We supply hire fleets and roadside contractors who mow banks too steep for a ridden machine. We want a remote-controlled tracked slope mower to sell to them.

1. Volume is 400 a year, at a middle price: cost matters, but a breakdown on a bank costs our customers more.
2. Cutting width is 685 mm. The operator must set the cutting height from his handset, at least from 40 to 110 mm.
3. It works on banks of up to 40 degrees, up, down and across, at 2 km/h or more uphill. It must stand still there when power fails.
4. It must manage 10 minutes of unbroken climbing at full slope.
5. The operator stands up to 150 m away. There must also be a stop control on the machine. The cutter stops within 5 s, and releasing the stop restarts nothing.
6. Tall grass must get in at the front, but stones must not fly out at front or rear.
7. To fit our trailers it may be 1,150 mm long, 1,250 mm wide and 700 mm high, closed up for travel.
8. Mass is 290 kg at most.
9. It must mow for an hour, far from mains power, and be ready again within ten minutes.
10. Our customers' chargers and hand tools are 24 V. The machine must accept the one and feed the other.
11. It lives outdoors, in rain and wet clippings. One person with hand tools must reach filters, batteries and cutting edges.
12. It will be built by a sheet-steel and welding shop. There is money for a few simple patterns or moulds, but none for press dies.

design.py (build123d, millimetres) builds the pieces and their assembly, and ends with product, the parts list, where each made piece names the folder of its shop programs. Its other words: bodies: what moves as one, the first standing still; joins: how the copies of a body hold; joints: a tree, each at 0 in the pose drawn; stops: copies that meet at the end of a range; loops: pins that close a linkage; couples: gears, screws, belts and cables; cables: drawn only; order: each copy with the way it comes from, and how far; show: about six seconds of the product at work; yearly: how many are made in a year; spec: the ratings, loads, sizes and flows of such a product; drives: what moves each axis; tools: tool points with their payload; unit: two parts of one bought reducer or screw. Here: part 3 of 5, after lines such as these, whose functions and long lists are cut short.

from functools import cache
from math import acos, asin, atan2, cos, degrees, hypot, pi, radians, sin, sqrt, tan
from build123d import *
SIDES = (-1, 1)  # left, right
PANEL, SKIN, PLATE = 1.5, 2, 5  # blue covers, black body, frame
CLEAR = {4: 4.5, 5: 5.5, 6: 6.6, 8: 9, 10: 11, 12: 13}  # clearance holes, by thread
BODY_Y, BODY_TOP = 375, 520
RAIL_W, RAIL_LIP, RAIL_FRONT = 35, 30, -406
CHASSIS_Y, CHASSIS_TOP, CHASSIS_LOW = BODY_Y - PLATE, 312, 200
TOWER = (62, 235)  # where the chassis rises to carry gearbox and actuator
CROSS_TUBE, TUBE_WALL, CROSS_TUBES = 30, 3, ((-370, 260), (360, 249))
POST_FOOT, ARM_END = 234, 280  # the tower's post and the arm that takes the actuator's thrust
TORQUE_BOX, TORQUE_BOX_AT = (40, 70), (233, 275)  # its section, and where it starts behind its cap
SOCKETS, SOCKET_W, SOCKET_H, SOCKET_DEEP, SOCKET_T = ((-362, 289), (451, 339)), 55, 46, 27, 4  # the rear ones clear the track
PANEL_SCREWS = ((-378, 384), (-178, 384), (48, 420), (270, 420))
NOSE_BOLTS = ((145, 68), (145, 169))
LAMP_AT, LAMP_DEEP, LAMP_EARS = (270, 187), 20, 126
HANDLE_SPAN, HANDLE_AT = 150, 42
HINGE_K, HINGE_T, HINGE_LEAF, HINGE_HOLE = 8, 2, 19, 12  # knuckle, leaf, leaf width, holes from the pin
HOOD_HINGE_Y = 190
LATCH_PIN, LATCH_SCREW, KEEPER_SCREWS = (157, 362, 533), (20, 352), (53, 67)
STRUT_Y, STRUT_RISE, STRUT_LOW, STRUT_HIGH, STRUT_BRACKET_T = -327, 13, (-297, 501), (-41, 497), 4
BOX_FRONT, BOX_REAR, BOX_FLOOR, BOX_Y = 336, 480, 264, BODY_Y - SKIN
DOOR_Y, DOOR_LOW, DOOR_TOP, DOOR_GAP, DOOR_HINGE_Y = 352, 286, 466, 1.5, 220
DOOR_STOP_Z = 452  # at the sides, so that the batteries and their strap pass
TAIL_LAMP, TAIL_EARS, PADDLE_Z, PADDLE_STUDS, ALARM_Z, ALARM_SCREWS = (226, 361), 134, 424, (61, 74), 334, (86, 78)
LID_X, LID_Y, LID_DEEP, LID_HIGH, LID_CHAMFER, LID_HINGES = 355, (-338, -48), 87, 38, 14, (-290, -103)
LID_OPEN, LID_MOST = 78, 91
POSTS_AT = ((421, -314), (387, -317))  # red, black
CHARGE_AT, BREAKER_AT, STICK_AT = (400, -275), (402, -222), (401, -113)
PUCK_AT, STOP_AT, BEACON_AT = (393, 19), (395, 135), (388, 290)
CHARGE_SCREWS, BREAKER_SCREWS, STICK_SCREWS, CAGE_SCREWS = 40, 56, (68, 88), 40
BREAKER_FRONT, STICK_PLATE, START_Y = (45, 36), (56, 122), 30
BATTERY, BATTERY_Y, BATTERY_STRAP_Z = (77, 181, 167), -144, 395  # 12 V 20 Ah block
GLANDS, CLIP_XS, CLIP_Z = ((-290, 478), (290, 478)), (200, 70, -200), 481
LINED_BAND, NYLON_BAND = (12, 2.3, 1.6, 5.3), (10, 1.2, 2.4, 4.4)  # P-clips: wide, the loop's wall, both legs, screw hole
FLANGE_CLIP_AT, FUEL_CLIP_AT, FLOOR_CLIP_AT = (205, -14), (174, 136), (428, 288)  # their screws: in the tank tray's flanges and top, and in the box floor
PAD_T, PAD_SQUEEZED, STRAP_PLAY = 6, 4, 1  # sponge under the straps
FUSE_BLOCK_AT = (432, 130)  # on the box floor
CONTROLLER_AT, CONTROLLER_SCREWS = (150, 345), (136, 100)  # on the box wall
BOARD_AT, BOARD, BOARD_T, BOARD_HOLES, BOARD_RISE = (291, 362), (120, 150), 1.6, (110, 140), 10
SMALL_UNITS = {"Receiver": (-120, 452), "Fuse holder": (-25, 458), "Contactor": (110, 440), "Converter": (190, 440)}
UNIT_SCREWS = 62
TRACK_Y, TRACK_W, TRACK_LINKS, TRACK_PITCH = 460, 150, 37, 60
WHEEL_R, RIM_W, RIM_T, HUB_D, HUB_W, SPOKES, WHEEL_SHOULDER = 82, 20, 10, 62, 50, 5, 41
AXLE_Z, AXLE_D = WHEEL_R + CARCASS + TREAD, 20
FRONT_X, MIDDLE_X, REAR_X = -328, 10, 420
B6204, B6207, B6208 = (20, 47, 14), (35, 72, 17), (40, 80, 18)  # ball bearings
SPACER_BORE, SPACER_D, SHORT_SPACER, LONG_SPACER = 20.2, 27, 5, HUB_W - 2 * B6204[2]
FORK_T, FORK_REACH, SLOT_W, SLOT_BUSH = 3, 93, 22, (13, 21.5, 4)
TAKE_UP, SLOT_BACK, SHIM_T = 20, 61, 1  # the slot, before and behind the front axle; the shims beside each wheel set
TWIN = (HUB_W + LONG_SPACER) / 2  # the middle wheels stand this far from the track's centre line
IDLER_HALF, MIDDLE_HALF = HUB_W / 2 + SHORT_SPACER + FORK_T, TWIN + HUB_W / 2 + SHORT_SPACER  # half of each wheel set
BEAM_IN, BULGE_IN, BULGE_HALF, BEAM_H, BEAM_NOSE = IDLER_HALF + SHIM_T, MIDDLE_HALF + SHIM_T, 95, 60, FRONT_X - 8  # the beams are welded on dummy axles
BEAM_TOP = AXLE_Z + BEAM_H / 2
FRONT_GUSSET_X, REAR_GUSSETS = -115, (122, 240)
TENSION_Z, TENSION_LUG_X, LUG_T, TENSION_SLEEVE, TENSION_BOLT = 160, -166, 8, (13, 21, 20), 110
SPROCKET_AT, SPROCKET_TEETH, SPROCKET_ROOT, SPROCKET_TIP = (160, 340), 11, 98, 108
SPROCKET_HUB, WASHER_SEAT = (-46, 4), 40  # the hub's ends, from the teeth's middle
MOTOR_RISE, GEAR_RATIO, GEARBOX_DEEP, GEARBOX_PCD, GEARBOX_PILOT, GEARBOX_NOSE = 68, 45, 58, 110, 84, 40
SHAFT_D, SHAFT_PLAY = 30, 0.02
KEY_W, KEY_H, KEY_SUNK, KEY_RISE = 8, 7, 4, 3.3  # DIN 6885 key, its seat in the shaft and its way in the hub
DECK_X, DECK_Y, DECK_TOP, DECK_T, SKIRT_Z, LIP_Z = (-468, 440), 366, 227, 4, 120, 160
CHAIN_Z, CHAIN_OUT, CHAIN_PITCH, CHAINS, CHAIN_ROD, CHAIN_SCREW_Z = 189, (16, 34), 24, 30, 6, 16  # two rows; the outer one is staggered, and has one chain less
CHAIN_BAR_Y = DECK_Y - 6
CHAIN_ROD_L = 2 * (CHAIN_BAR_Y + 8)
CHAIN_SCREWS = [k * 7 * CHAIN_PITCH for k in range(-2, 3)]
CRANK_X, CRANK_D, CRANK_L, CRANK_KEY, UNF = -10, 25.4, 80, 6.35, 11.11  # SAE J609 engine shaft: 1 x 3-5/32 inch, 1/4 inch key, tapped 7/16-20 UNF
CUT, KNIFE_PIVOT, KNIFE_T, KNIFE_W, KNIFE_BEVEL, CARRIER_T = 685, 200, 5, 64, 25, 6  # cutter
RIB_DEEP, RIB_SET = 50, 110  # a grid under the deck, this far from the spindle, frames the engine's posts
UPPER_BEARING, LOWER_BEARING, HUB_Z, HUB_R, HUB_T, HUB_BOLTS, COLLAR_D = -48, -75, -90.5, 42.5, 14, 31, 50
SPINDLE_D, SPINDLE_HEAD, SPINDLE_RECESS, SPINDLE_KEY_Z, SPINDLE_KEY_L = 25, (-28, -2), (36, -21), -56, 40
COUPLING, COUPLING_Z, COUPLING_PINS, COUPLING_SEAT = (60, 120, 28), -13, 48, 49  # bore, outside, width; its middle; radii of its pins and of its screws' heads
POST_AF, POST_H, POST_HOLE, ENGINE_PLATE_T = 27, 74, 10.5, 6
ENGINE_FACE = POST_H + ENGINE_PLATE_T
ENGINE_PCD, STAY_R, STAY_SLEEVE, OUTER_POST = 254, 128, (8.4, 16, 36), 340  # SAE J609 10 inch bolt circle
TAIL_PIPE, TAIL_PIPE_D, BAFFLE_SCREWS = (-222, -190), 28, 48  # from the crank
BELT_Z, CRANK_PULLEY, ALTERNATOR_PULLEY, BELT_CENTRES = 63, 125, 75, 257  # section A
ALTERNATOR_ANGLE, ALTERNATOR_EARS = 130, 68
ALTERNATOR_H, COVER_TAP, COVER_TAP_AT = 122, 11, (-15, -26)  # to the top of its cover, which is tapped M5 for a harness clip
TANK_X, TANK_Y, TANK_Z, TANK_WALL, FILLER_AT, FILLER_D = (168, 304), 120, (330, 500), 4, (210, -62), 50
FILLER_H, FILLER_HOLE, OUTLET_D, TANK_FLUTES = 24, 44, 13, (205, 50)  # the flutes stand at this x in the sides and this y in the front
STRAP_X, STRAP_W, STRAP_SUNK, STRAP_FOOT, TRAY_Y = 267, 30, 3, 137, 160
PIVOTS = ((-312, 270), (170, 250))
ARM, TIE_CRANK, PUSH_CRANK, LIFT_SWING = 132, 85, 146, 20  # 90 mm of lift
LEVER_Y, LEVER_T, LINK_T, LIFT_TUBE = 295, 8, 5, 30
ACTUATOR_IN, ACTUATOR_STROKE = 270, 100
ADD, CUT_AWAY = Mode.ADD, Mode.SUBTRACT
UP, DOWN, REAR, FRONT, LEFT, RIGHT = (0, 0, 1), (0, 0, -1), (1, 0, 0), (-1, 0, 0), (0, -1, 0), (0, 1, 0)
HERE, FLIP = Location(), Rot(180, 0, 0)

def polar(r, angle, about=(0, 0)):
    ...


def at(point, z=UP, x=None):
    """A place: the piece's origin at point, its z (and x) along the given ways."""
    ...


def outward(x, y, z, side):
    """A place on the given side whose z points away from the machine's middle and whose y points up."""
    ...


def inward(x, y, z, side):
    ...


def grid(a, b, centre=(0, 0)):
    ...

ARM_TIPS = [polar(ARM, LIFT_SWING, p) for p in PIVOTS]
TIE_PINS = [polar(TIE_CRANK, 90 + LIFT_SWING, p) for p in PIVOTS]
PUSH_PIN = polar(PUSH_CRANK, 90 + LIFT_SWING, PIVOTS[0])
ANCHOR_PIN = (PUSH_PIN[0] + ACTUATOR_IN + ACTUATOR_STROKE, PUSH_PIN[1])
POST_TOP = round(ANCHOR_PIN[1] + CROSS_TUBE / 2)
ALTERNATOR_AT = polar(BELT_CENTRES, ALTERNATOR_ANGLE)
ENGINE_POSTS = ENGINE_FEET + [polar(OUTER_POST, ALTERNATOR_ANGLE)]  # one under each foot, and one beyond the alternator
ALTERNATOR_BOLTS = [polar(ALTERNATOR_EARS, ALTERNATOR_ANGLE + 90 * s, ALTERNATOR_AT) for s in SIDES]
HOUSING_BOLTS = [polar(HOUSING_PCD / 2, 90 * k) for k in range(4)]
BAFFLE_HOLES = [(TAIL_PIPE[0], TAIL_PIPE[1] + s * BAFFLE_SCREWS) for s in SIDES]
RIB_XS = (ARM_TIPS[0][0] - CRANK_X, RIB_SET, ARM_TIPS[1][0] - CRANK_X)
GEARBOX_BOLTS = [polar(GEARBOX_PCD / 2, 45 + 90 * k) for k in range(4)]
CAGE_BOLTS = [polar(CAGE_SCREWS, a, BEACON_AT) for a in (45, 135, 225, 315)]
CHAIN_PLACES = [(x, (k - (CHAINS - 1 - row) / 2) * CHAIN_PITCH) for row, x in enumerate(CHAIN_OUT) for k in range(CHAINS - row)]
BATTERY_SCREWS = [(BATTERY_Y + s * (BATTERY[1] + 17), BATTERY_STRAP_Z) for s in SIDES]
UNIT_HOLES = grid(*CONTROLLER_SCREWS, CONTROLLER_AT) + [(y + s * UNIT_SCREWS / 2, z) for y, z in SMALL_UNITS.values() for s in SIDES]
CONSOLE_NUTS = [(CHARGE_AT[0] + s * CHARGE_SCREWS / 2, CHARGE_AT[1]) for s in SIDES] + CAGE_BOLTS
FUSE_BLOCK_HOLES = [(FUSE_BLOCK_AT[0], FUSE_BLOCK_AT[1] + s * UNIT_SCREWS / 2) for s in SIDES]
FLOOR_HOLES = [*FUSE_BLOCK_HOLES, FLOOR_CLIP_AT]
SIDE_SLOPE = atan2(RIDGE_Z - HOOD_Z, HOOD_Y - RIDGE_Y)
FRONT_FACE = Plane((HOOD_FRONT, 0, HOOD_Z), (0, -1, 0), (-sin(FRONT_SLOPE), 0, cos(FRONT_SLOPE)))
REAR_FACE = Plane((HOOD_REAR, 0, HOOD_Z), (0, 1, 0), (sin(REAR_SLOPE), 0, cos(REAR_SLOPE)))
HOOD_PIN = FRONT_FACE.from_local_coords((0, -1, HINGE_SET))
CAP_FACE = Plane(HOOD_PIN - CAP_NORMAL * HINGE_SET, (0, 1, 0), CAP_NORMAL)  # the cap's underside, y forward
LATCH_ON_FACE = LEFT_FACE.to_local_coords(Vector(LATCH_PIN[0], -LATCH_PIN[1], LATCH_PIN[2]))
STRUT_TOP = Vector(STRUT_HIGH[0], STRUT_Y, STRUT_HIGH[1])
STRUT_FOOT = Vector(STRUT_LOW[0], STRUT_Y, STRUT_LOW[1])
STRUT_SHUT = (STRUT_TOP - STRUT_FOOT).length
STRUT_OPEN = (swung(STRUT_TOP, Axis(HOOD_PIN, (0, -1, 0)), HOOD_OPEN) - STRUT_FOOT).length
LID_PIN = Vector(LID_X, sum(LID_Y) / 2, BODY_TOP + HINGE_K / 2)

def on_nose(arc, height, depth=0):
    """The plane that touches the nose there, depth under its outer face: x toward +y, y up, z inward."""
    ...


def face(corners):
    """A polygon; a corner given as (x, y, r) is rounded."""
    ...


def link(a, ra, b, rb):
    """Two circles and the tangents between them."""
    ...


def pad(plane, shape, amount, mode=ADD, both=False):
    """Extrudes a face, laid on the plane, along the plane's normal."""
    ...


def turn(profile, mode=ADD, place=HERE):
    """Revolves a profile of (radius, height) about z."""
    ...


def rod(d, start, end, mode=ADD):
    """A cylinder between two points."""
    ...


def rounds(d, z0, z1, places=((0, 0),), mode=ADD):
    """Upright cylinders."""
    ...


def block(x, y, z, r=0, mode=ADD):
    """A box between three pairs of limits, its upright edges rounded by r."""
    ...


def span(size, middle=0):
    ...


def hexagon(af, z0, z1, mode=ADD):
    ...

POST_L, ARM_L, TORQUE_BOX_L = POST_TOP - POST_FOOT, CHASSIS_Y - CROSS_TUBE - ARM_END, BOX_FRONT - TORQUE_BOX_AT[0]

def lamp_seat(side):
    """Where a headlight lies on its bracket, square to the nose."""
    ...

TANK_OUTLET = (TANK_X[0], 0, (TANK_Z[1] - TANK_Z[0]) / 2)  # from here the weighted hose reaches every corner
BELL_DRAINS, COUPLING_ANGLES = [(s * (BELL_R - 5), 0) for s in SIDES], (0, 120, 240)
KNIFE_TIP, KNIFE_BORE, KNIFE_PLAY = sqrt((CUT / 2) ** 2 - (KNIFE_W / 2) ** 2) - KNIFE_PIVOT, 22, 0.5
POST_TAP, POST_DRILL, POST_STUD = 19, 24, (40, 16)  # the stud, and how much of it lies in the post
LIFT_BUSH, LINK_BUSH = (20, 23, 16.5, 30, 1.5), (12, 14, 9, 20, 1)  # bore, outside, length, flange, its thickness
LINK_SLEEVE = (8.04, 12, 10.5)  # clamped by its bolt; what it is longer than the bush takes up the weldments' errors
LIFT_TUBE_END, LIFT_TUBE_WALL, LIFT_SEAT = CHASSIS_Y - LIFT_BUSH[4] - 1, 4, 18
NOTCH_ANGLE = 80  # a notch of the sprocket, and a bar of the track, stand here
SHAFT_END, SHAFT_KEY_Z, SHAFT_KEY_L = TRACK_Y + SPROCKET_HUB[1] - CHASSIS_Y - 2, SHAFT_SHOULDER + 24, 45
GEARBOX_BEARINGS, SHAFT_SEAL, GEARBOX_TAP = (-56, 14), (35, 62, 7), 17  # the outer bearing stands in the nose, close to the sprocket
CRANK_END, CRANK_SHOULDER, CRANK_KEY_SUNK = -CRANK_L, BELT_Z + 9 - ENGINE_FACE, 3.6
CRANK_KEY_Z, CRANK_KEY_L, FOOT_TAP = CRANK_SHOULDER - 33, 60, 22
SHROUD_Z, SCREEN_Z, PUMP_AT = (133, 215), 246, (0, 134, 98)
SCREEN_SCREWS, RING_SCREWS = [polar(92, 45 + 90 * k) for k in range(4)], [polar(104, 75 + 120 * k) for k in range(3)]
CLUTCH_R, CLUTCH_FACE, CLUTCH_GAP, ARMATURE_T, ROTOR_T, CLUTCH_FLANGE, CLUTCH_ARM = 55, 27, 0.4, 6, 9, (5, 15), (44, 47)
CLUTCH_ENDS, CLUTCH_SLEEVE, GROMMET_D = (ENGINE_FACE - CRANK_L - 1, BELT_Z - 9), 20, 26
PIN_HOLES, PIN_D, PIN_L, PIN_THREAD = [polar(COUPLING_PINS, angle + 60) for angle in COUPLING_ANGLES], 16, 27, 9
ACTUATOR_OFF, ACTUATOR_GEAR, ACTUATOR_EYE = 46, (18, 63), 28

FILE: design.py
@cache
def make_actuator_housing():
    top = ACTUATOR_IN - 26
    with BuildPart() as housing:
        pad(Plane.XY.offset(ACTUATOR_GEAR[0]), link((0, 0), 26, (-ACTUATOR_OFF, 0), 26), ACTUATOR_GEAR[1] - ACTUATOR_GEAR[0])
        fillet(housing.edges().group_by(Axis.Z)[0] + housing.edges().group_by(Axis.Z)[-1], 2.5)
        block(span(ACTUATOR_EYE), span(ACTUATOR_EYE), (0, ACTUATOR_GEAR[0]))
        rod(ACTUATOR_EYE, (0, -ACTUATOR_EYE / 2, 0), (0, ACTUATOR_EYE / 2, 0))
        block(span(40), span(LINK_T + 0.4), (-20, 16), mode=CUT_AWAY)
        rod(10.2, (0, -20, 0), (0, 20, 0), CUT_AWAY)
        block(span(38), span(38), (ACTUATOR_GEAR[1], top - 14), 9)
        rounds(41, top - 14, top)
        rounds(25.2, ACTUATOR_GEAR[1] - 2, top, mode=CUT_AWAY)
        rounds(30, ACTUATOR_GEAR[1] - 8, ACTUATOR_GEAR[1], [(-ACTUATOR_OFF, 0)], CUT_AWAY)
    return housing.part


@cache
def make_actuator_motor():
    with BuildPart() as motor:
        turn([(0, ACTUATOR_GEAR[1] - 8), (15, ACTUATOR_GEAR[1] - 8), (15, ACTUATOR_GEAR[1]), (23, ACTUATOR_GEAR[1]), (23, 160, 4), (9, 160), (9, 165, 2), (0, 165)], place=Pos(-ACTUATOR_OFF, 0, 0))
    return motor.part


@cache
def make_actuator_rod():
    with BuildPart() as push:
        rounds(25, ACTUATOR_GEAR[1], ACTUATOR_IN - 24)
        rounds(ACTUATOR_EYE, ACTUATOR_IN - 25, ACTUATOR_IN + 12)
        block(span(40), span(LEVER_T + 0.4), (ACTUATOR_IN - 21, ACTUATOR_IN + 12), mode=CUT_AWAY)
        rod(10.2, (0, -20, ACTUATOR_IN), (0, 20, ACTUATOR_IN), CUT_AWAY)
    return push.part


# Hood and door hardware

HINGE_NUT, HINGE_STUD = 3, 8


@cache
def make_hinge_leaf(sizes, pinned, fixing):
    """The pin lies along y; the leaf reaches to +x under the pin, with M4 "holes", captive "nuts" or "studs"."""
    length, pitch = sizes
    k, step, places = HINGE_K / 2, length / 5, [(HINGE_HOLE, s * pitch / 2) for s in SIDES]
    with BuildPart() as leaf:
        block((k + 0.3, HINGE_LEAF), span(length), (-k, HINGE_T - k), 1)
        for y0, y1 in (span(step - 0.2, i * step) for i in ((-2, 0, 2) if pinned else (-1, 1))):
            rod(HINGE_K, (0, y0, 0), (0, y1, 0))
            block((0, k + 2), (y0, y1), (-k, HINGE_T - k))
        rod(4 if pinned else 4.06, (0, -length / 2, 0), (0, length / 2, 0), ADD if pinned else CUT_AWAY)
        if fixing == "nuts":
            rounds(8, -k - HINGE_NUT, -k, places)
        if fixing == "studs":
            rounds(4, -k - HINGE_STUD, -k, places)
        else:
            rounds(4 if fixing == "nuts" else CLEAR[4], -k - HINGE_NUT, 0, places, CUT_AWAY)
    return leaf.part

@cache
def make_hood_handle():
    x, high = HANDLE_SPAN / 2, 38
    with BuildPart() as handle:
        with BuildLine(Plane.XZ):
            FilletPolyline((-x, 0), (-x, high), (x, high), (x, 0), radius=12)
        with BuildSketch():
            with Locations((-x, 0)):
                Circle(4.5)
        sweep()
        rounds(15, 0, 11, [(-x, 0), (x, 0)])
        rounds(5, 0, 12, [(-x, 0), (x, 0)], CUT_AWAY)
    return handle.part


KEEPER_Y = 76  # from the latch's pin, up the hood's side


@cache
def make_latch_bracket():
    """Its pin lies along x at the origin; the hood is toward +y."""
    z, y = BODY_TOP - LATCH_PIN[2], LATCH_PIN[1] - LATCH_SCREW[1]
    with BuildPart() as bracket:
        block(span(52), (-10, y + 7), (z, z + 1.5), 3)
        for s in SIDES:
            pad(Plane.YZ.offset(s * 13), link((0, z + 9.5), 9, (0, 0), 8.5), 1, both=True)
            block(span(2, s * 13), span(18), (z, z + 9.5))
        rod(5, (-15.5, 0, 0), (15.5, 0, 0))
        rounds(CLEAR[4], z, z + 1.5, [(s * LATCH_SCREW[0], y) for s in SIDES], CUT_AWAY)
    return bracket.part


@cache
def make_latch_strap():
    with BuildPart() as strap:
        rod(16, (-11.7, 0, 0), (11.7, 0, 0))
        pad(Plane.XY, face([(-10, 0), (10, 0), (5.5, 40), (5.5, KEEPER_Y + 8), (-5.5, KEEPER_Y + 8), (-5.5, 40)]), 5.5, both=True)
        turn([(0, KEEPER_Y + 2), (11, KEEPER_Y + 2, 3), (12.5, KEEPER_Y + 14, 10), (8, KEEPER_Y + 32), (0, KEEPER_Y + 32)], place=Rot(-90, 0, 0))
        grip = [(-8, 100), (8, 100), (16, 108, 10), (43, 106, 4), (43, 116, 4), (0, 121, 80), (-43, 116, 4), (-43, 106, 4), (-16, 108, 10)]
        pad(Plane.XY, face(grip), 7, both=True)
        rod(5.1, (-12, 0, 0), (12, 0, 0), CUT_AWAY)
    return strap.part


@cache
def make_latch_keeper():
    """On the hood's side, y uphill from the latch's pin; the strap's ball pulls against its fork."""
    high = LATCH_ON_FACE.Z - PANEL
    with BuildPart() as keeper:
        block(span(22), (KEEPER_SCREWS[0] - 8, KEEPER_Y + 2), (0, 2), 1)
        fork = [(-11, 0), (11, 0), (17, high - 2, 8), (15, high + 13, 2), (8, high + 13, 2), (6, high - 6, 3), (-6, high - 6, 3), (-8, high + 13, 2), (-15, high + 13, 2), (-17, high - 2, 8)]
        pad(Plane.XZ.offset(-KEEPER_Y - 2), face(fork), 2)
        rounds(CLEAR[4], 0, 2, [(0, y) for y in KEEPER_SCREWS], CUT_AWAY)
    return keeper.part


STRUT_BODY = STRUT_SHUT - 75


def ball_socket(x, way):
    """The strut lies along x; its studs come in from -z."""
    rounds(16, -3, 7, [(x, 0)])
    rod(10, (x, 0, 0), (x + way * 20, 0, 0))
    with Locations((x, 0, 0)):
        Sphere(5.05, mode=CUT_AWAY)


@cache
def make_strut_tube():
    with BuildPart() as tube:
        ball_socket(0, 1)
        rod(15, (20, 0, 0), (20 + STRUT_BODY, 0, 0))
        rod(12.1, (26, 0, 0), (STRUT_BODY + 8, 0, 0), CUT_AWAY)
        rod(6.1, (26, 0, 0), (STRUT_BODY + 20, 0, 0), CUT_AWAY)
    return tube.part


@cache
def make_strut_rod():
    piston = STRUT_BODY + 8 - (STRUT_OPEN - STRUT_SHUT)  # meets the tube's guide when the hood is fully open
    with BuildPart() as push:
        ball_socket(STRUT_SHUT, -1)
        rod(6, (piston, 0, 0), (STRUT_SHUT - 20, 0, 0))
        rod(12, (piston - 8, 0, 0), (piston, 0, 0))
    return push.part


@cache
def make_ball_stud():
    with BuildPart() as stud:
        rounds(5.4, 0, STRUT_RISE)
        hexagon(10, 0, 8.5)
        with Locations((0, 0, STRUT_RISE)):
            Sphere(5)
        rounds(6, 0, 7, mode=CUT_AWAY)
    return stud.part


PADDLE_TRAVEL, PADDLE_DEEP, TONGUE_SCREW, TONGUE_TOP = 8, 16, 22, DOOR_TOP + DOOR_GAP + 6 - PADDLE_Z


@cache
def make_paddle_case():
    """Flush in the door, whose outer face is z = 0; y is up."""
    with BuildPart() as case:
        block(span(68), span(82), (0, 2), 4)
        block(span(54), span(66), (-PADDLE_DEEP, 0), 3)
        rounds(4, -9, 0, grid(*PADDLE_STUDS))
        block(span(49), span(61), (3 - PADDLE_DEEP, 2), 2, CUT_AWAY)
        block(span(12.2), (TONGUE_SCREW - 6 - PADDLE_TRAVEL, TONGUE_SCREW + 6), (-PADDLE_DEEP, 0), mode=CUT_AWAY)
    return case.part


@cache
def make_paddle():
    with BuildPart() as paddle:
        block(span(48.6), (-12.5, 30.4), (-3, 1.5), 2)
        block(span(48.6), (PADDLE_TRAVEL - 30.4, 30.4), (3.1 - PADDLE_DEEP, -10), 2)
        block(span(12), span(12, TONGUE_SCREW), (-PADDLE_DEEP - 0.1, 0))
        rounds(4, -PADDLE_DEEP - 0.1, -8, [(0, TONGUE_SCREW)], CUT_AWAY)
    return paddle.part


@cache
def make_latch_tongue():
    """Its ramp starts well inside the doorway's edge, so that the door slams shut."""
    foot, nose, heel = -PADDLE_DEEP - 0.1, TONGUE_TOP - PADDLE_TRAVEL, -25.5
    with BuildPart() as tongue:
        pad(Plane.YZ, face([(TONGUE_SCREW - 6, foot), (TONGUE_SCREW - 6, foot - 2), (nose - 10, foot - 2), (nose - 6, heel), (nose - 2.5, heel), (TONGUE_TOP, -SKIN - 2),
                            (TONGUE_TOP, -SKIN - 0.5), (nose, -SKIN - 0.5), (nose, foot)]), 10, both=True)
        rounds(CLEAR[4], foot - 2, foot, [(0, TONGUE_SCREW)], CUT_AWAY)
    return tongue.part


@cache
def make_filler_neck():
    """Its flange is spin-welded to the tank's top."""
    bore, spigot, flange = 19, FILLER_HOLE / 2 - 0.1, FILLER_D / 2 + 3
    with BuildPart() as neck:
        turn([(bore, -TANK_WALL), (spigot, -TANK_WALL), (spigot, 0), (flange, 0), (flange, 4), (FILLER_D / 2, 4), (FILLER_D / 2, FILLER_H), (bore, FILLER_H)])
    return neck.part


@cache
def make_fuel_cap():
    with BuildPart() as cap:
        turn([(FILLER_D / 2, -18), (30, -18), (30, -6), (33, -6), (33, 12, 4), (0, 14), (0, 0), (FILLER_D / 2, 0)])
        rounds(16, -6, 14, [polar(37, 45 * k) for k in range(8)], CUT_AWAY)
    return cap.part


INNER_BARB, PICKUP = 16, (18, 30)


@cache
def make_fuel_cock():
    """Its rubber bush is 1 mm over the hole, and has a barb behind the tank's wall; the pick-up's hose goes on its inner stem."""
    r, inside = OUTLET_D / 2 + 0.5, -TANK_WALL - 0.3
    with BuildPart() as cock:
        turn([(2, -INNER_BARB), (3.2, -INNER_BARB), (3.2, inside - 4), (r - 1, inside - 4), (r + 0.7, inside), (r, inside), (r, 0), (10, 0), (10, 10), (0, 10), (0, 7), (2, 7)])
        rod(7, (0, 5, 5), (0, 24, 5))
        rod(4, (0, 0, 5), (0, 24, 5), CUT_AWAY)
        block(span(18), span(4), (10, 15))
    return cock.part


@cache
def make_fuel_pickup():
    """A weighted filter on a limp hose: it slides to the tank's lowest corner on any slope."""
    d, length = PICKUP
    with BuildPart() as weight:
        rounds(d, -length / 2, length / 2 - 8)
        fillet(weight.edges().filter_by(GeomType.CIRCLE), 3)
        rounds(6.4, 0, length / 2)
        rounds(4, -length / 2, length / 2, mode=CUT_AWAY)
    return weight.part


# Electrics: z = 0 is the face that each one is fixed to


def panel_stem(d, length):
    return [(0, -length), (d / 2, -length), (d / 2, 0)]


@cache
def make_tool_post():
    with BuildPart() as post:
        turn([(0, -32), (3, -32), (3, -12), (6, -12), (6, 0), (13, 0), (13, 8, 1.5), (7, 8), (7, 13), (11.5, 13), (10.5, 34, 2), (0, 34)])
        rounds(2, 15, 34, [polar(11.6, 30 * k) for k in range(12)], CUT_AWAY)
    return post.part


@cache
def make_charge_socket():
    with BuildPart() as socket:
        for s in SIDES:
            pad(Plane.XY, link((0, 0), 13, (s * CHARGE_SCREWS / 2, 0), 6), 3)
        rounds(22, -26, 0)
        block(span(29), span(27), (3, 10), 5)  # cap
        rounds(CLEAR[4], 0, 3, [(s * CHARGE_SCREWS / 2, 0) for s in SIDES], CUT_AWAY)
    return socket.part


LEVER_PIN, LEVER_THROW = (6, 18), 50


@cache
def make_breaker():
    (long, wide), under = BREAKER_FRONT, -SKIN
    with BuildPart() as breaker:
        block(span(long), span(wide), (under, 22))
        block(span(80), span(wide), (-50, under))
        block(span(14), span(BREAKER_SCREWS + 12), (under - 5, under), 2)  # its panel clip
        rod(18, (LEVER_PIN[0], -wide / 2 + 2, LEVER_PIN[1]), (LEVER_PIN[0], wide / 2 - 2, LEVER_PIN[1]))
        block(span(long), span(0.8), (21, 30), mode=CUT_AWAY)  # between the poles
        rounds(4, under - 5, under, [(0, s * BREAKER_SCREWS / 2) for s in SIDES], CUT_AWAY)
    return breaker.part


@cache
def make_breaker_lever():
    """Switched on."""
    x, z = LEVER_PIN
    with BuildPart() as handle:
        pad(Plane.XZ, link(polar(8, 90 + LEVER_THROW / 2, LEVER_PIN), 3, polar(17, 90 + LEVER_THROW / 2, LEVER_PIN), 3.5), BREAKER_FRONT[1] / 2 - 1, both=True)
        rod(18.1, (x, -BREAKER_FRONT[1], z), (x, BREAKER_FRONT[1], z), CUT_AWAY)
    return handle.part


START_TRAVEL = 2


@cache
def make_stick_panel():
    with BuildPart() as panel:
        block(span(STICK_PLATE[0]), span(STICK_PLATE[1]), (-34, 3), 1)
        block(span(STICK_SCREWS[0] + 10), span(STICK_SCREWS[1] + 14), (-SKIN - 5, -SKIN), 3)
        boot = [p for k in range(4) for p in ((19 - 3.2 * k, 3 + 3.5 * k), (18.4 - 3.2 * k, 6.5 + 3.5 * k, 1.2))]
        turn([(0, 3), *boot, (6, 17), (9.5, 36, 3), (0, 38)], place=Pos(0, -25, 0))
        rounds(19.1, 3 - 4 - START_TRAVEL, 3, [(0, START_Y)], CUT_AWAY)
        rounds(4, -SKIN - 5, -SKIN, grid(*STICK_SCREWS), CUT_AWAY)
    return panel.part


@cache
def make_start_button():
    with BuildPart() as button:
        turn([(0, -1), (9.5, -1), (9.5, 4), (8.5, 5.5), (6.5, 5.5), (6.5, 4.5), (6, 4.5), (6, 5.5), (0, 5.5)])
    return button.part


@cache
def make_antenna():
    with BuildPart() as puck:
        turn(panel_stem(12, 14) + [(22, 0), (22, 13, 1), (14, 16, 10), (0, 16)])
    return puck.part


GUARD_FLOOR, STOP_TRAVEL = 2, 5


@cache
def make_stop_guard():
    with BuildPart() as guard:
        turn([(11.15, 0), (35, 0, 2), (36, 40, 1.5), (31.5, 40, 1.5), (31, GUARD_FLOOR), (11.15, GUARD_FLOOR)])
        with PolarLocations(0, 3, -95, 285):
            add(Solid.extrude(Plane.YZ.offset(20) * face([(-18, 50), (-15, 21, 5), (15, 21, 5), (18, 50)]), (25, 0, 0)), mode=CUT_AWAY)
    return guard.part


@cache
def make_stop_body():
    with BuildPart() as body:
        turn([(0, -48), (10, -48), (10, -15), (11, -15), (11, 0), (14.75, 0), (14.75, 11, 1.2), (9.1, 11), (9.1, 10 - STOP_TRAVEL), (0, 10 - STOP_TRAVEL)])
    return body.part


@cache
def make_stop_head():
    with BuildPart() as head:
        turn([(0, 10), (9, 10), (9, 20), (20, 20, 1.5), (20, 33, 5), (0, 34)])
        rounds(2, 20, 27, [polar(20.3, 12 * k) for k in range(30)], CUT_AWAY)  # knurl
    return head.part


@cache
def make_beacon_base():
    with BuildPart() as base:
        turn(panel_stem(12, 14) + [(29, 0), (29, 12), (27.5, 12), (27.5, 22), (25, 22), (25, 28), (0, 28)])
    return base.part


@cache
def make_beacon_lens():
    with BuildPart() as lens:
        turn([(25, 28), (25, 22), (27.5, 22), (26, 54, 9), (0, 58), (0, 55), (23.5, 51.5, 7)])
        for k in range(36):
            rod(2, (*polar(27.5, 10 * k), 31), (*polar(26.1, 10 * k), 54), CUT_AWAY)  # flutes
    return lens.part


@cache
def make_beacon_cage():
    wire, r, top = 2.6, 48, 70
    with BuildPart() as bow:
        with BuildLine(Plane.XZ):
            FilletPolyline((r, 0.5), (r, top), (19, top), radius=18)
        with BuildSketch(Plane.XY.offset(0.5)):
            with Locations((r, 0)):
                Circle(wire / 2)
        sweep()
    with BuildPart() as cage:
        turn([(34, 0), (52, 0), (52, 1.5), (34, 1.5)])
        with PolarLocations(0, 6, 30):
            add(bow.part)
        for ring_r, z in ((r - 2, 26), (r - 2, 48), (22, top - 2)):
            with Locations((0, 0, z)):
                Torus(ring_r, wire / 2)
        rounds(CLEAR[4], 0, 1.5, [(x - BEACON_AT[0], y - BEACON_AT[1]) for x, y in CAGE_BOLTS], CUT_AWAY)
    return cage.part


def eared(x, y, high, pitch, r=4):
    """A housing with a 3 mm ear for an M4 screw at each end."""
    block(span(x), span(y), (0, high), r)
    block(span(pitch + 12), span(14), (0, 3), 3)
    rounds(CLEAR[4], 0, 3, [(s * pitch / 2, 0) for s in SIDES], CUT_AWAY)


@cache
def make_headlight():
    with BuildPart() as lamp:
        eared(112, 42, LAMP_DEEP, LAMP_EARS, 8)
    return lamp.part


@cache
def make_tail_lamp():
    with BuildPart() as lamp:
        eared(118, 44, 16, TAIL_EARS, 8)
    return lamp.part


@cache
def make_voice_alarm():
    with BuildPart() as alarm:
        block(span(ALARM_SCREWS[0] + 14), span(ALARM_SCREWS[1] + 14), (0, 3), 5)
        turn([(0, 3), (36, 3), (30, 16), (18, 16), (18, 24, 2), (0, 24)])
        rounds(CLEAR[4], 0, 3, grid(*ALARM_SCREWS), CUT_AWAY)
    return alarm.part


@cache
def make_battery():
    deep, long, high = BATTERY
    with BuildPart() as battery:
        block(span(deep), span(long), (0, high), 3)
        chamfer(battery.edges().group_by(Axis.Z)[0] + battery.edges().group_by(Axis.Z)[-1], 2)
        for s in SIDES:
            block((deep / 2 - 24, deep / 2), span(24, s * (long / 2 - 12)), (high - 14, high), mode=CUT_AWAY)
            rounds(12, high - 14, high - 6, [(deep / 2 - 12, s * (long / 2 - 12))])  # terminal
    return battery.part


@cache
def make_motor_controller():
    x, y = CONTROLLER_SCREWS
    with BuildPart() as controller:
        block(span(x + 14), span(y + 14), (0, 3), 4)
        block(span(x - 16), span(y + 14), (3, 44), 6)
        block(span(60, -20), span(60), (44, 56), 4)  # fan
        turn([(12, 48), (28, 48), (28, 56), (12, 56)], CUT_AWAY, Pos(-20, 0, 0))
        rounds(9, 44, 52, [(40, 16 * k - 40) for k in range(6)])  # terminals
        rounds(CLEAR[4], 0, 3, grid(x, y), CUT_AWAY)
    return controller.part


@cache
def make_fuse_block():
    with BuildPart() as fuses:
        eared(UNIT_SCREWS - 14, 44, 18, UNIT_SCREWS)
        rounds(6, 18, 30, [(s * 14, 14) for s in SIDES])  # plus and minus studs
        for x in (-16, 0, 16):
            block(span(5, x), (-20, -1), (18, 26), 1)
    return fuses.part


FUSE_STUDS, CONTACTOR_STUDS = ((-14, 0), (14, -12), (14, 12)), ((-14, 0), (14, 0))  # battery, 200 A, 80 A; in, out


@cache
def make_small_unit(wide, high, studs=()):
    with BuildPart() as unit:
        eared(UNIT_SCREWS - 14, wide, high, UNIT_SCREWS)
        if studs:
            rounds(8, high, high + 8, studs)
    return unit.part


# Where every copy stands; left before right, front before rear

DECK, ENGINE = Pos(CRANK_X, 0, DECK_TOP), Pos(CRANK_X, 0, DECK_TOP + ENGINE_FACE)
ALTERNATOR = DECK * Location((*ALTERNATOR_AT, 0), (0, 0, ALTERNATOR_ANGLE))
DOOR, WALL, CONSOLE = at((BOX_REAR, 0, DOOR_LOW), REAR), at((BOX_FRONT, 0, 0), REAR), Pos(0, 0, BODY_TOP)
LID = Location(LID_PIN, (0, -LID_OPEN, 0))
PADDLE = DOOR * Pos(0, PADDLE_Z - DOOR_LOW)
HANDLE = REAR_FACE.location * Pos(0, HANDLE_AT)
STRUT = [at(STRUT_FOOT, way, STRUT_TOP - STRUT_FOOT) for way in (RIGHT, LEFT)]
STRUT_STUDS = [at(STRUT_TOP + Vector(RIGHT) * STRUT_RISE, LEFT), at(STRUT_FOOT + Vector(LEFT) * STRUT_RISE, RIGHT)]
HALF_TURN = {-1: HERE, 1: Rot(0, 0, 180)}  # what is drawn for the left side, turned for the right
LATCHES = [Pos(LATCH_PIN[0], s * LATCH_PIN[1], LATCH_PIN[2]) * HALF_TURN[s] for s in SIDES]
KEEPERS = [p * Rot(degrees(SIDE_SLOPE), 0, 0) * Pos(0, 0, PANEL - LATCH_ON_FACE.Z) for p in LATCHES]
LAMP_BRACKETS = [on_nose(s * NOSE_BOLTS[0][0], 0, SKIN + 0.15).location for s in SIDES]
HEADLIGHTS = [p * lamp_seat(s) * FLIP for p, s in zip(LAMP_BRACKETS, SIDES)]
TAIL_LAMPS = [DOOR * Pos(s * TAIL_LAMP[0], TAIL_LAMP[1] - DOOR_LOW, -SKIN) * FLIP for s in SIDES]
ALARM = DOOR * Pos(0, ALARM_Z - DOOR_LOW, -SKIN) * FLIP
DOOR_STUDS = [p * Pos(s * TAIL_EARS / 2, 0, -SKIN) for p in TAIL_LAMPS for s in SIDES] + [ALARM * Pos(x, y, -SKIN) for x, y in grid(*ALARM_SCREWS)]
GEARBOXES = [outward(SPROCKET_AT[0], CHASSIS_Y, SPROCKET_AT[1], s) for s in SIDES]
OUTPUTS = [p * Rot(0, 0, 90 + s * (90 - NOTCH_ANGLE)) for p, s in zip(GEARBOXES, SIDES)]
SPROCKETS = [p * Pos(0, 0, TRACK_Y - CHASSIS_Y) for p in OUTPUTS]
MOTORS = [p * Pos(0, MOTOR_RISE) for p in GEARBOXES]
IDLERS = [outward(x, TRACK_Y, AXLE_Z, s) for s in SIDES for x in (FRONT_X, REAR_X)]
MIDDLES = [outward(MIDDLE_X, TRACK_Y, AXLE_Z, s) for s in SIDES]
WHEELS = IDLERS + [p * Pos(0, 0, s * TWIN) for p in MIDDLES for s in SIDES]
BEAM_CAPS = [Pos(0, s * TRACK_Y, BEAM_TOP + PLATE / 2) * over for s, over in zip(SIDES, (FLIP, HERE))]
TENSIONERS = [at((TENSION_LUG_X, s * TRACK_Y, TENSION_Z), REAR) for s in SIDES]
ACTUATORS = [at((ANCHOR_PIN[0], s * LEVER_Y, ANCHOR_PIN[1]), FRONT, DOWN) for s in SIDES]
CHAIN_BARS = [Location((x, 0, CHAIN_Z), (0, 0, angle)) for x, angle in zip(DECK_X, (180, 0))]
CHAIN_RODS = [p * at((x, 0, CHAIN_ROD / 2), RIGHT) for p in CHAIN_BARS for x in CHAIN_OUT]
CARRIER = DECK * Pos(0, 0, HUB_Z)
KNIVES = [CARRIER * Rot(0, 0, angle) * Pos(KNIFE_PIVOT, 0, -CARRIER_T - KNIFE_T - KNIFE_PLAY) for angle in (180, 0)]
TANK = Pos(0, 0, TANK_Z[0])
HOOD_HINGES = [HOOD_PIN + (0, s * HOOD_HINGE_Y, 0) for s in SIDES]
HOOD_LEAVES = [at(pin, on.z_dir, on.y_dir) for on in (CAP_FACE, FRONT_FACE) for pin in HOOD_HINGES]
DOOR_LEAVES = [at((BOX_REAR, s * DOOR_HINGE_Y, DOOR_LOW), REAR, way) for way in (DOWN, UP) for s in SIDES]
LID_LEAVES = [on * at((0, y - LID_PIN.Y, 0), z, x) for on, z, x in ((Pos(LID_PIN), UP, FRONT), (LID, FRONT, UP)) for y in LID_HINGES]
LIP_Y = BODY_Y - RAIL_W + SKIN / 2
LINK_HEAD = LEVER_T / 2 + (LINK_SLEEVE[2] - LINK_BUSH[2]) / 2  # from a lever's middle to the bolt's head
LINK_GAP = LINK_SLEEVE[2] - LINK_HEAD  # and to the lug or tie rod on its other side
TIE_LEAN = degrees(atan2(PIVOTS[0][1] - PIVOTS[1][1], PIVOTS[1][0] - PIVOTS[0][0]))
HEAVY_T, CRANK_WASHER_T, LARGE_T, PLAIN_T, LOCK_T, THIN_T, EAR_T = 5, 4, 3, 2.5, 2.5, 1.6, 3  # washers: heavy, on the crank, large M10, M12, wedge lock, M8; ears of the electrical units


def both_ends(places, half):
    """On each place's axis, a place at either end that points away from its middle."""
    return [p * end * Pos(0, 0, half) for p in places for end in (HERE, FLIP)]


def on(place, points, z=0, flip=HERE):
    return [place * Pos(x, y, z) * flip for x, y in points]


def each_side(placer, points, y):
    return [placer(x, y, z, s) for x, z in points for s in SIDES]


def pair(pitch):
    return [(s * pitch / 2, 0) for s in SIDES]


def leaf_screws(leaves, sizes, z, flip=HERE):
    return [p for leaf in leaves for p in on(leaf, [(HINGE_HOLE, y) for y, _ in pair(sizes[1])], z, flip)]


def latch_holes(z, flip=HERE):
    return [p for latch in LATCHES for p in on(latch, [(s * LATCH_SCREW[0], LATCH_PIN[1] - LATCH_SCREW[1]) for s in SIDES], z - LATCH_PIN[2], flip)]


AXLE_ENDS = both_ends(IDLERS, BEAM_IN + PLATE) + both_ends(MIDDLES, BULGE_IN + PLATE)
SHIM_WAYS = [FRONT, FRONT, REAR, REAR] * 2 + [UP] * 4  # each shim hangs on its screw, and is drawn out this way
NOSE_HOLES = [on_nose(s * arc, height).location for s in SIDES for arc, height in NOSE_BOLTS]
STRAP_HOLES = [(STRAP_X, s * STRAP_FOOT) for s in SIDES]
KEEPER_HOLES = [(0, y) for y in KEEPER_SCREWS]
FLANGE_CLIPS = [TANK * at((FLANGE_CLIP_AT[0], s * TRAY_Y, FLANGE_CLIP_AT[1]), (0, s, 0), DOWN) for s in SIDES]
FUEL_CLIP, FLOOR_CLIP = TANK * at((*FUEL_CLIP_AT, 0), UP, FRONT), Pos(*FLOOR_CLIP_AT, BOX_FLOOR + SKIN)
COVER_CLIP = at((ALTERNATOR * Pos(*COVER_TAP_AT, ENGINE_FACE + ALTERNATOR_H)).position, UP, LEFT)
DOOR_SEATS = [p * Pos(0, 0, SKIN + EAR_T) for p in DOOR_STUDS]
LAMP_LEAD_SEAT, LOOM_SEAT = DOOR_SEATS[4], DOOR_SEATS[7]  # the alarm's upper left and lower right studs each take a clip under their nut
LOOM_WAY = (Vector(LEFT) + UP).normalized()  # the door's leads rise this way through the lower one

AT = {
    "Chassis side": [Pos(0, s * (CHASSIS_Y + PLATE / 2)) for s in SIDES],
    "Cross tube": [Pos(x, 0, z) for x, z in CROSS_TUBES],
    "Beam plate": [Pos(0, s * TRACK_Y, AXLE_Z) * over for s in SIDES for over in (FLIP, HERE)],
    "Front cap": BEAM_CAPS,
    "Rear cap": BEAM_CAPS,
    "Front gusset": [Pos(FRONT_GUSSET_X, s * BODY_Y, BEAM_TOP + PLATE) * HALF_TURN[-s] for s in SIDES],
    "Rear gusset": [Pos(x, s * BODY_Y, BEAM_TOP + PLATE) * HALF_TURN[-s] for s in SIDES for x in REAR_GUSSETS],
    "Tension lug": [Pos(TENSION_LUG_X, s * TRACK_Y, BEAM_TOP + PLATE) for s in SIDES],
    "Hitch socket": [Pos(x, s * BODY_Y, z) * HALF_TURN[-s] for x, z in SOCKETS for s in SIDES],
    "Tower post": [Location((TOWER[0] + CROSS_TUBE / 2, s * (CHASSIS_Y - CROSS_TUBE / 2), POST_FOOT + POST_L / 2), (90, 0, 0)) for s in SIDES],
    "Anchor arm": [Pos(TOWER[0] + CROSS_TUBE / 2, s * (ARM_END + ARM_L / 2), POST_TOP - CROSS_TUBE / 2) for s in SIDES],
    "Actuator eye": [Pos(ANCHOR_PIN[0], s * LEVER_Y, ANCHOR_PIN[1]) for s in SIDES],
    "Torque box": [Location((TORQUE_BOX_AT[0] + TORQUE_BOX_L / 2, s * (CHASSIS_Y - TORQUE_BOX[0] / 2), TORQUE_BOX_AT[1]), (0, 0, 90)) for s in SIDES],
    "Torque box cap": [Pos(TORQUE_BOX_AT[0], s * (CHASSIS_Y - TORQUE_BOX[0] / 2), TORQUE_BOX_AT[1]) for s in SIDES],
    "Left side": [Pos(0, -BODY_Y)],
    "Right side": [Pos(0, BODY_Y)],
    "Nose": [HERE],
    "Cap bar": [CAP_FACE.location * Pos(0, 0, -HINGE_T)],
    "Console": [HERE],
    "Box wall": [HERE],
    "Box side": [Pos(0, s * (BODY_Y - SKIN / 2)) for s in SIDES],
    "Door stop": [at((BOX_REAR - SKIN, s * DOOR_Y, DOOR_STOP_Z), FRONT, UP) for s in SIDES],
    "Tank tray": [TANK],
    "Panel clinch nut": [inward(x, BODY_Y - SKIN, z, s) for s in SIDES for x, z in PANEL_SCREWS],
    "Rail clinch nut": latch_holes(BODY_TOP - SKIN, FLIP),
    "Strut stud": [STRUT_STUDS[1] * Pos(0, 0, -SKIN)],
    "Console clinch nut": on(CONSOLE, CONSOLE_NUTS, -SKIN, FLIP),
    "Wall clinch nut": on(WALL, UNIT_HOLES, 0, FLIP) + on(HERE, FLOOR_HOLES, BOX_FLOOR, FLIP),
    "Strap clinch nut": on(WALL, BATTERY_SCREWS, 0, FLIP) + on(TANK, STRAP_HOLES, -SKIN, FLIP),
    "Tray clinch nut": [p * Pos(0, 0, -SKIN) * FLIP for p in (*FLANGE_CLIPS, FUEL_CLIP)],
    "Board standoff": on(WALL, grid(*BOARD_HOLES, BOARD_AT)),
    # Track drives
    "Gearbox case": GEARBOXES,
    "Gearbox output": OUTPUTS,
    "Gearbox inner ring": [p * Pos(0, 0, z) for p in GEARBOXES for z in GEARBOX_BEARINGS],
    "Gearbox outer ring": [p * Pos(0, 0, z) for p in GEARBOXES for z in GEARBOX_BEARINGS],
    "Shaft seal": [p * Pos(0, 0, GEARBOX_NOSE) * FLIP for p in GEARBOXES],
    "Track motor": MOTORS,
    "Track rotor": MOTORS,
    "Track brake": MOTORS,
    "Gearbox bolt": [p for case in GEARBOXES for p in on(case, GEARBOX_BOLTS, PLATE)],
    "Sprocket key": [p * Pos(SHAFT_D / 2 - KEY_SUNK, 0, SHAFT_KEY_Z) for p in OUTPUTS],
    "Sprocket": SPROCKETS,
    "Sprocket washer": [p * Pos(0, 0, SPROCKET_HUB[1]) for p in SPROCKETS],
    "Sprocket lock washer": [p * Pos(0, 0, SPROCKET_HUB[1] + HEAVY_T) for p in SPROCKETS],
    "Sprocket screw": [p * Pos(0, 0, SPROCKET_HUB[1] + HEAVY_T + LOCK_T) for p in SPROCKETS],
    # Undercarriage
    "Wheel": WHEELS,
    "Wheel inner ring": both_ends(WHEELS, LONG_SPACER / 2),
    "Wheel outer ring": both_ends(WHEELS, LONG_SPACER / 2),
    "Long spacer": [p * Pos(0, 0, -LONG_SPACER / 2) for p in WHEELS + MIDDLES],
    "Short spacer": both_ends(IDLERS, HUB_W / 2) + both_ends(MIDDLES, TWIN + HUB_W / 2),
    "Idler axle": IDLERS,
    "Middle axle": MIDDLES,
    "Packing washer": both_ends(IDLERS[1::2], IDLER_HALF - FORK_T),
    "Axle shim": [at(p.position, Plane(p).z_dir, way) for p, way in zip(both_ends(IDLERS, IDLER_HALF) + both_ends(MIDDLES, MIDDLE_HALF), SHIM_WAYS)],
    "Slot bush": both_ends(IDLERS[::2], BEAM_IN + (PLATE - SLOT_BUSH[2]) / 2),
    "Axle washer": AXLE_ENDS,
    "Axle screw": [p * Pos(0, 0, HEAVY_T) for p in AXLE_ENDS],
    "Fork leg": [Pos(FRONT_X, s * TRACK_Y + hand * (IDLER_HALF - FORK_T / 2), AXLE_Z) for s in SIDES for hand in SIDES],
    "Fork plate": [Pos(FRONT_X + FORK_REACH, s * TRACK_Y, AXLE_Z) for s in SIDES],

    "Tension sleeve": [at((FRONT_X + FORK_REACH, s * TRACK_Y, TENSION_Z), REAR) for s in SIDES],
    "Tension bolt": [at((FRONT_X + FORK_REACH + TENSION_BOLT, s * TRACK_Y, TENSION_Z), REAR) for s in SIDES],
    "Tension nut": both_ends(TENSIONERS, LUG_T / 2),
    "Track": [at((0, s * TRACK_Y, 0), LEFT) for s in SIDES],
    # Lift
    "Lift tube": [at((x, 0, z), RIGHT) for x, z in PIVOTS],
    "Lift axle": [at((x, 0, z), RIGHT) for x, z in PIVOTS],
    "Lift bush": each_side(outward, PIVOTS, LIFT_TUBE_END),
    "Lift shim": each_side(outward, PIVOTS, BODY_Y),
    "Lift washer": each_side(outward, PIVOTS, BODY_Y + SHIM_T),
    "Lift screw": each_side(outward, PIVOTS, BODY_Y + SHIM_T + LARGE_T),
    "Front lever": [Location((PIVOTS[0][0], s * LEVER_Y, PIVOTS[0][1]), (0, -LIFT_SWING, 0)) for s in SIDES],
    "Rear lever": [Location((PIVOTS[1][0], s * LEVER_Y, PIVOTS[1][1]), (0, -LIFT_SWING, 0)) for s in SIDES],
    "Arm bush": each_side(outward, ARM_TIPS, LEVER_Y + LEVER_T / 2),
    "Arm sleeve": each_side(outward, ARM_TIPS, LEVER_Y - LINK_HEAD),
    "Arm pin": each_side(inward, ARM_TIPS, LEVER_Y - LINK_HEAD),
    "Arm nut": each_side(outward, ARM_TIPS, LEVER_Y + LINK_GAP + LINK_T),
    "Tie rod": [Location((TIE_PINS[0][0], s * (LEVER_Y - LINK_GAP - LINK_T / 2), TIE_PINS[0][1]), (0, TIE_LEAN, 0)) for s in SIDES],
    "Tie bush": each_side(inward, TIE_PINS, LEVER_Y - LEVER_T / 2),
    "Tie sleeve": each_side(inward, TIE_PINS, LEVER_Y + LINK_HEAD),
    "Tie pin": each_side(outward, TIE_PINS, LEVER_Y + LINK_HEAD),
    "Tie nut": each_side(inward, TIE_PINS, LEVER_Y - LINK_GAP - LINK_T),
    "Actuator housing": ACTUATORS,
    "Actuator motor": ACTUATORS,
    "Actuator rod": [p * Pos(0, 0, ACTUATOR_STROKE) for p in ACTUATORS],
    "Actuator pin": each_side(inward, (PUSH_PIN, ANCHOR_PIN), LEVER_Y - 15),
    "Actuator nut": each_side(outward, (PUSH_PIN, ANCHOR_PIN), LEVER_Y + 15),
    # Deck and cutter
    "Deck": [DECK],
    "Deck rib": on(DECK, [(x, 0) for x in RIB_XS], -DECK_T),
    "Deck stringer": on(DECK, [(0, s * RIB_SET) for s in SIDES], -DECK_T),
    "Exhaust baffle": on(DECK, [TAIL_PIPE], -DECK_T, FLIP),
    "Baffle screw": on(DECK, BAFFLE_HOLES),
    "Baffle nut": on(DECK, BAFFLE_HOLES, -DECK_T - SKIN, FLIP),
    "Front lug": [Pos(ARM_TIPS[0][0], s * (LEVER_Y + LINK_GAP + LINK_T / 2), DECK_TOP) for s in SIDES],
    "Rear lug": [Pos(ARM_TIPS[1][0], s * (LEVER_Y + LINK_GAP + LINK_T / 2), DECK_TOP) for s in SIDES],
    "Chain bar": CHAIN_BARS,
    "Chain rod": [p * Pos(0, 0, CHAIN_ROD_L / 2) for p in CHAIN_RODS],
    "Chain rod nut": both_ends(CHAIN_RODS, CHAIN_BAR_Y),
    "Chain": [p * Pos(x, y, CHAIN_ROD) for p in CHAIN_BARS for x, y in CHAIN_PLACES],
    "Chain bar screw": [p * at((SKIN, y, CHAIN_SCREW_Z), REAR) for p in CHAIN_BARS for y in CHAIN_SCREWS],
    "Chain bar nut": [p * at((-DECK_T, y, CHAIN_SCREW_Z), FRONT) for p in CHAIN_BARS for y in CHAIN_SCREWS],
    "Spindle housing": [DECK],
    "Housing bolt": on(DECK, HOUSING_BOLTS),
    "Spindle inner ring": [DECK * Pos(0, 0, z) for z in (LOWER_BEARING, UPPER_BEARING)],
    "Spindle outer ring": [DECK * Pos(0, 0, z) for z in (LOWER_BEARING, UPPER_BEARING)],
    "Spindle": [DECK],
    "Spindle spacer": [DECK * Pos(0, 0, LOWER_BEARING + B6208[2])],
    "Spindle key": [DECK * Pos(SPINDLE_D / 2 - KEY_SUNK, 0, SPINDLE_KEY_Z)],
    "Coupling ring": [DECK * Pos(0, 0, COUPLING_Z)],
    "Coupling screw": [DECK * Rot(0, 0, angle) * at((COUPLING_SEAT, 0, COUPLING_Z), REAR) for angle in COUPLING_ANGLES],
    "Blade hub": [DECK],
    "Knife carrier": [CARRIER],
    "Carrier bolt": on(CARRIER, [(0, s * HUB_BOLTS) for s in SIDES], -CARRIER_T, FLIP),
    "Spindle bolt": on(CARRIER, [(0, 0)], -CARRIER_T, FLIP),
    "Knife": KNIVES,
    "Knife bolt": KNIVES,
    "Knife washer": on(CARRIER, pair(2 * KNIFE_PIVOT)),
    "Knife nut": on(CARRIER, pair(2 * KNIFE_PIVOT), PLAIN_T),
    # Power unit
    "Engine plate": [ENGINE],
    "Engine post": on(DECK, ENGINE_POSTS),
    "Post stud": on(DECK, ENGINE_POSTS, POST_H + POST_STUD[0] - POST_STUD[1]),
    "Post nut": on(ENGINE, ENGINE_POSTS[-1:]),
    "Lower post bolt": on(DECK, ENGINE_POSTS, -DECK_T, FLIP),
    "Engine block": [ENGINE],
    "Crankshaft": [ENGINE],
    "Engine shroud": [ENGINE],
    "Screen ring": [ENGINE],
    "Fan screen": [ENGINE],
    "Screen screw": on(ENGINE, SCREEN_SCREWS, SHROUD_Z[1] + 10) + on(ENGINE, RING_SCREWS, SHROUD_Z[1] + 3),
    "Muffler": [ENGINE],
    "Heat shield": [ENGINE],
    "Throttle drive": [ENGINE],
    "Crank key": [ENGINE * Pos(CRANK_D / 2 - CRANK_KEY_SUNK, 0, CRANK_KEY_Z)],
    "Crank pulley": [DECK],
    "Clutch field": [DECK],
    "Clutch rotor": [DECK],
    "Clutch armature": [DECK],
    "Stay grommet": on(DECK, [(0, -STAY_R)]),
    "Coupling pin": on(DECK, PIN_HOLES, CLUTCH_FLANGE[0], FLIP),
    "Crank washer": on(DECK, [(0, 0)], CLUTCH_ENDS[0], FLIP),
    "Crank bolt": on(DECK, [(0, 0)], CLUTCH_ENDS[0] - CRANK_WASHER_T, FLIP),
    "Stay sleeve": on(DECK, [(0, -STAY_R)], POST_H, FLIP),
    "Stay bolt": on(DECK, [(0, -STAY_R)], POST_H - STAY_SLEEVE[2], FLIP),
    "Stay nut": on(ENGINE, [(0, -STAY_R)]),
    "Alternator": [ALTERNATOR],
    "Alternator rotor": [ALTERNATOR],
    "Alternator washer": on(DECK, ALTERNATOR_BOLTS, POST_H, FLIP),
    "Alternator bolt": on(DECK, ALTERNATOR_BOLTS, POST_H - THIN_T, FLIP),
    "V-belt": [DECK * Pos(0, 0, BELT_Z)],
    "Fuel tank": [TANK],
    "Filler neck": [Pos(*FILLER_AT, TANK_Z[1])],
    "Fuel cap": [Pos(*FILLER_AT, TANK_Z[1] + FILLER_H)],
    "Fuel cock": [TANK * at(TANK_OUTLET, FRONT, UP)],
    "Fuel pickup": [TANK * at((*FILLER_AT, TANK_WALL + PICKUP[0] / 2), RIGHT)],
    "Tank strap": [TANK * Pos(STRAP_X, 0)],
    # Electrical box and console
    "Battery": [Pos(BOX_FRONT + SKIN + BATTERY[0] / 2, BATTERY_Y + s * BATTERY[1] / 2, BOX_FLOOR + SKIN) for s in SIDES],
    "Battery strap": [at((BOX_FRONT + SKIN, BATTERY_Y, BATTERY_STRAP_Z), REAR, DOWN)],
    "Strap pad": [at((BOX_FRONT + SKIN + BATTERY[0] + PAD_SQUEEZED, BATTERY_Y, BATTERY_STRAP_Z), FRONT, UP), at((STRAP_X, 0, TANK_Z[1] - STRAP_SUNK + PAD_SQUEEZED), DOWN)],
    "Battery pad": [at((BOX_FRONT + SKIN + BATTERY[0] / 2, BATTERY_Y + s * (BATTERY[1] + PAD_SQUEEZED), BATTERY_STRAP_Z), (0, -s, 0), UP) for s in SIDES]
                   + [at((BOX_FRONT + SKIN + BATTERY[0] - 11, BATTERY_Y + s * (BATTERY[1] + PAD_SQUEEZED) / 2, BOX_FLOOR + SKIN + BATTERY[2] + PAD_SQUEEZED), DOWN, RIGHT) for s in SIDES],
    "Strap screw": on(WALL, BATTERY_SCREWS, 2 * SKIN) + on(TANK, STRAP_HOLES, SKIN),
    "Motor controller": on(WALL, [CONTROLLER_AT], SKIN),
    **{name: on(WALL, [place], SKIN) for name, place in SMALL_UNITS.items()},
    "Unit screw": on(WALL, UNIT_HOLES, SKIN + EAR_T),
    "Fuse block": [at((*FUSE_BLOCK_AT, BOX_FLOOR + SKIN), UP, RIGHT)],
    "Fuse block screw": on(HERE, FUSE_BLOCK_HOLES, BOX_FLOOR + SKIN + EAR_T),
    "Control board": on(WALL, [BOARD_AT], BOARD_RISE),
    "Board screw": on(WALL, grid(*BOARD_HOLES, BOARD_AT), BOARD_RISE + BOARD_T),
    "Cable gland": on(WALL, GLANDS, SKIN),
    "Gland nut": on(WALL, GLANDS, 0, FLIP),
    "Cable clip": [Pos(x, s * LIP_Y, CLIP_Z) for s in SIDES for x in CLIP_XS],
    "Starter clip": FLANGE_CLIPS[:1],
    "Harness clip": [FLANGE_CLIPS[1], COVER_CLIP],
    "Fuel line clip": [FUEL_CLIP],
    "Clip screw": [p * Pos(0, 0, LINED_BAND[2]) for p in (*FLANGE_CLIPS, COVER_CLIP, FUEL_CLIP)],
    "Door loom clip": [FLOOR_CLIP, at(LOOM_SEAT.position, FRONT, LOOM_WAY.cross(Vector(REAR)))],
    "Floor clip screw": [FLOOR_CLIP * Pos(0, 0, NYLON_BAND[2])],
    "Lamp lead clip": [at(LAMP_LEAD_SEAT.position, FRONT, DOWN)],
    "Red post": on(CONSOLE, POSTS_AT[:1]),
    "Black post": on(CONSOLE, POSTS_AT[1:]),
    "Charge socket": on(CONSOLE, [CHARGE_AT]),
    "Breaker": on(CONSOLE, [BREAKER_AT]),
    "Breaker lever": on(CONSOLE, [BREAKER_AT]),
    "Stick panel": on(CONSOLE, [STICK_AT]),
    "Start button": on(CONSOLE, [(STICK_AT[0], STICK_AT[1] + START_Y)]),
    "Antenna": on(CONSOLE, [PUCK_AT]),
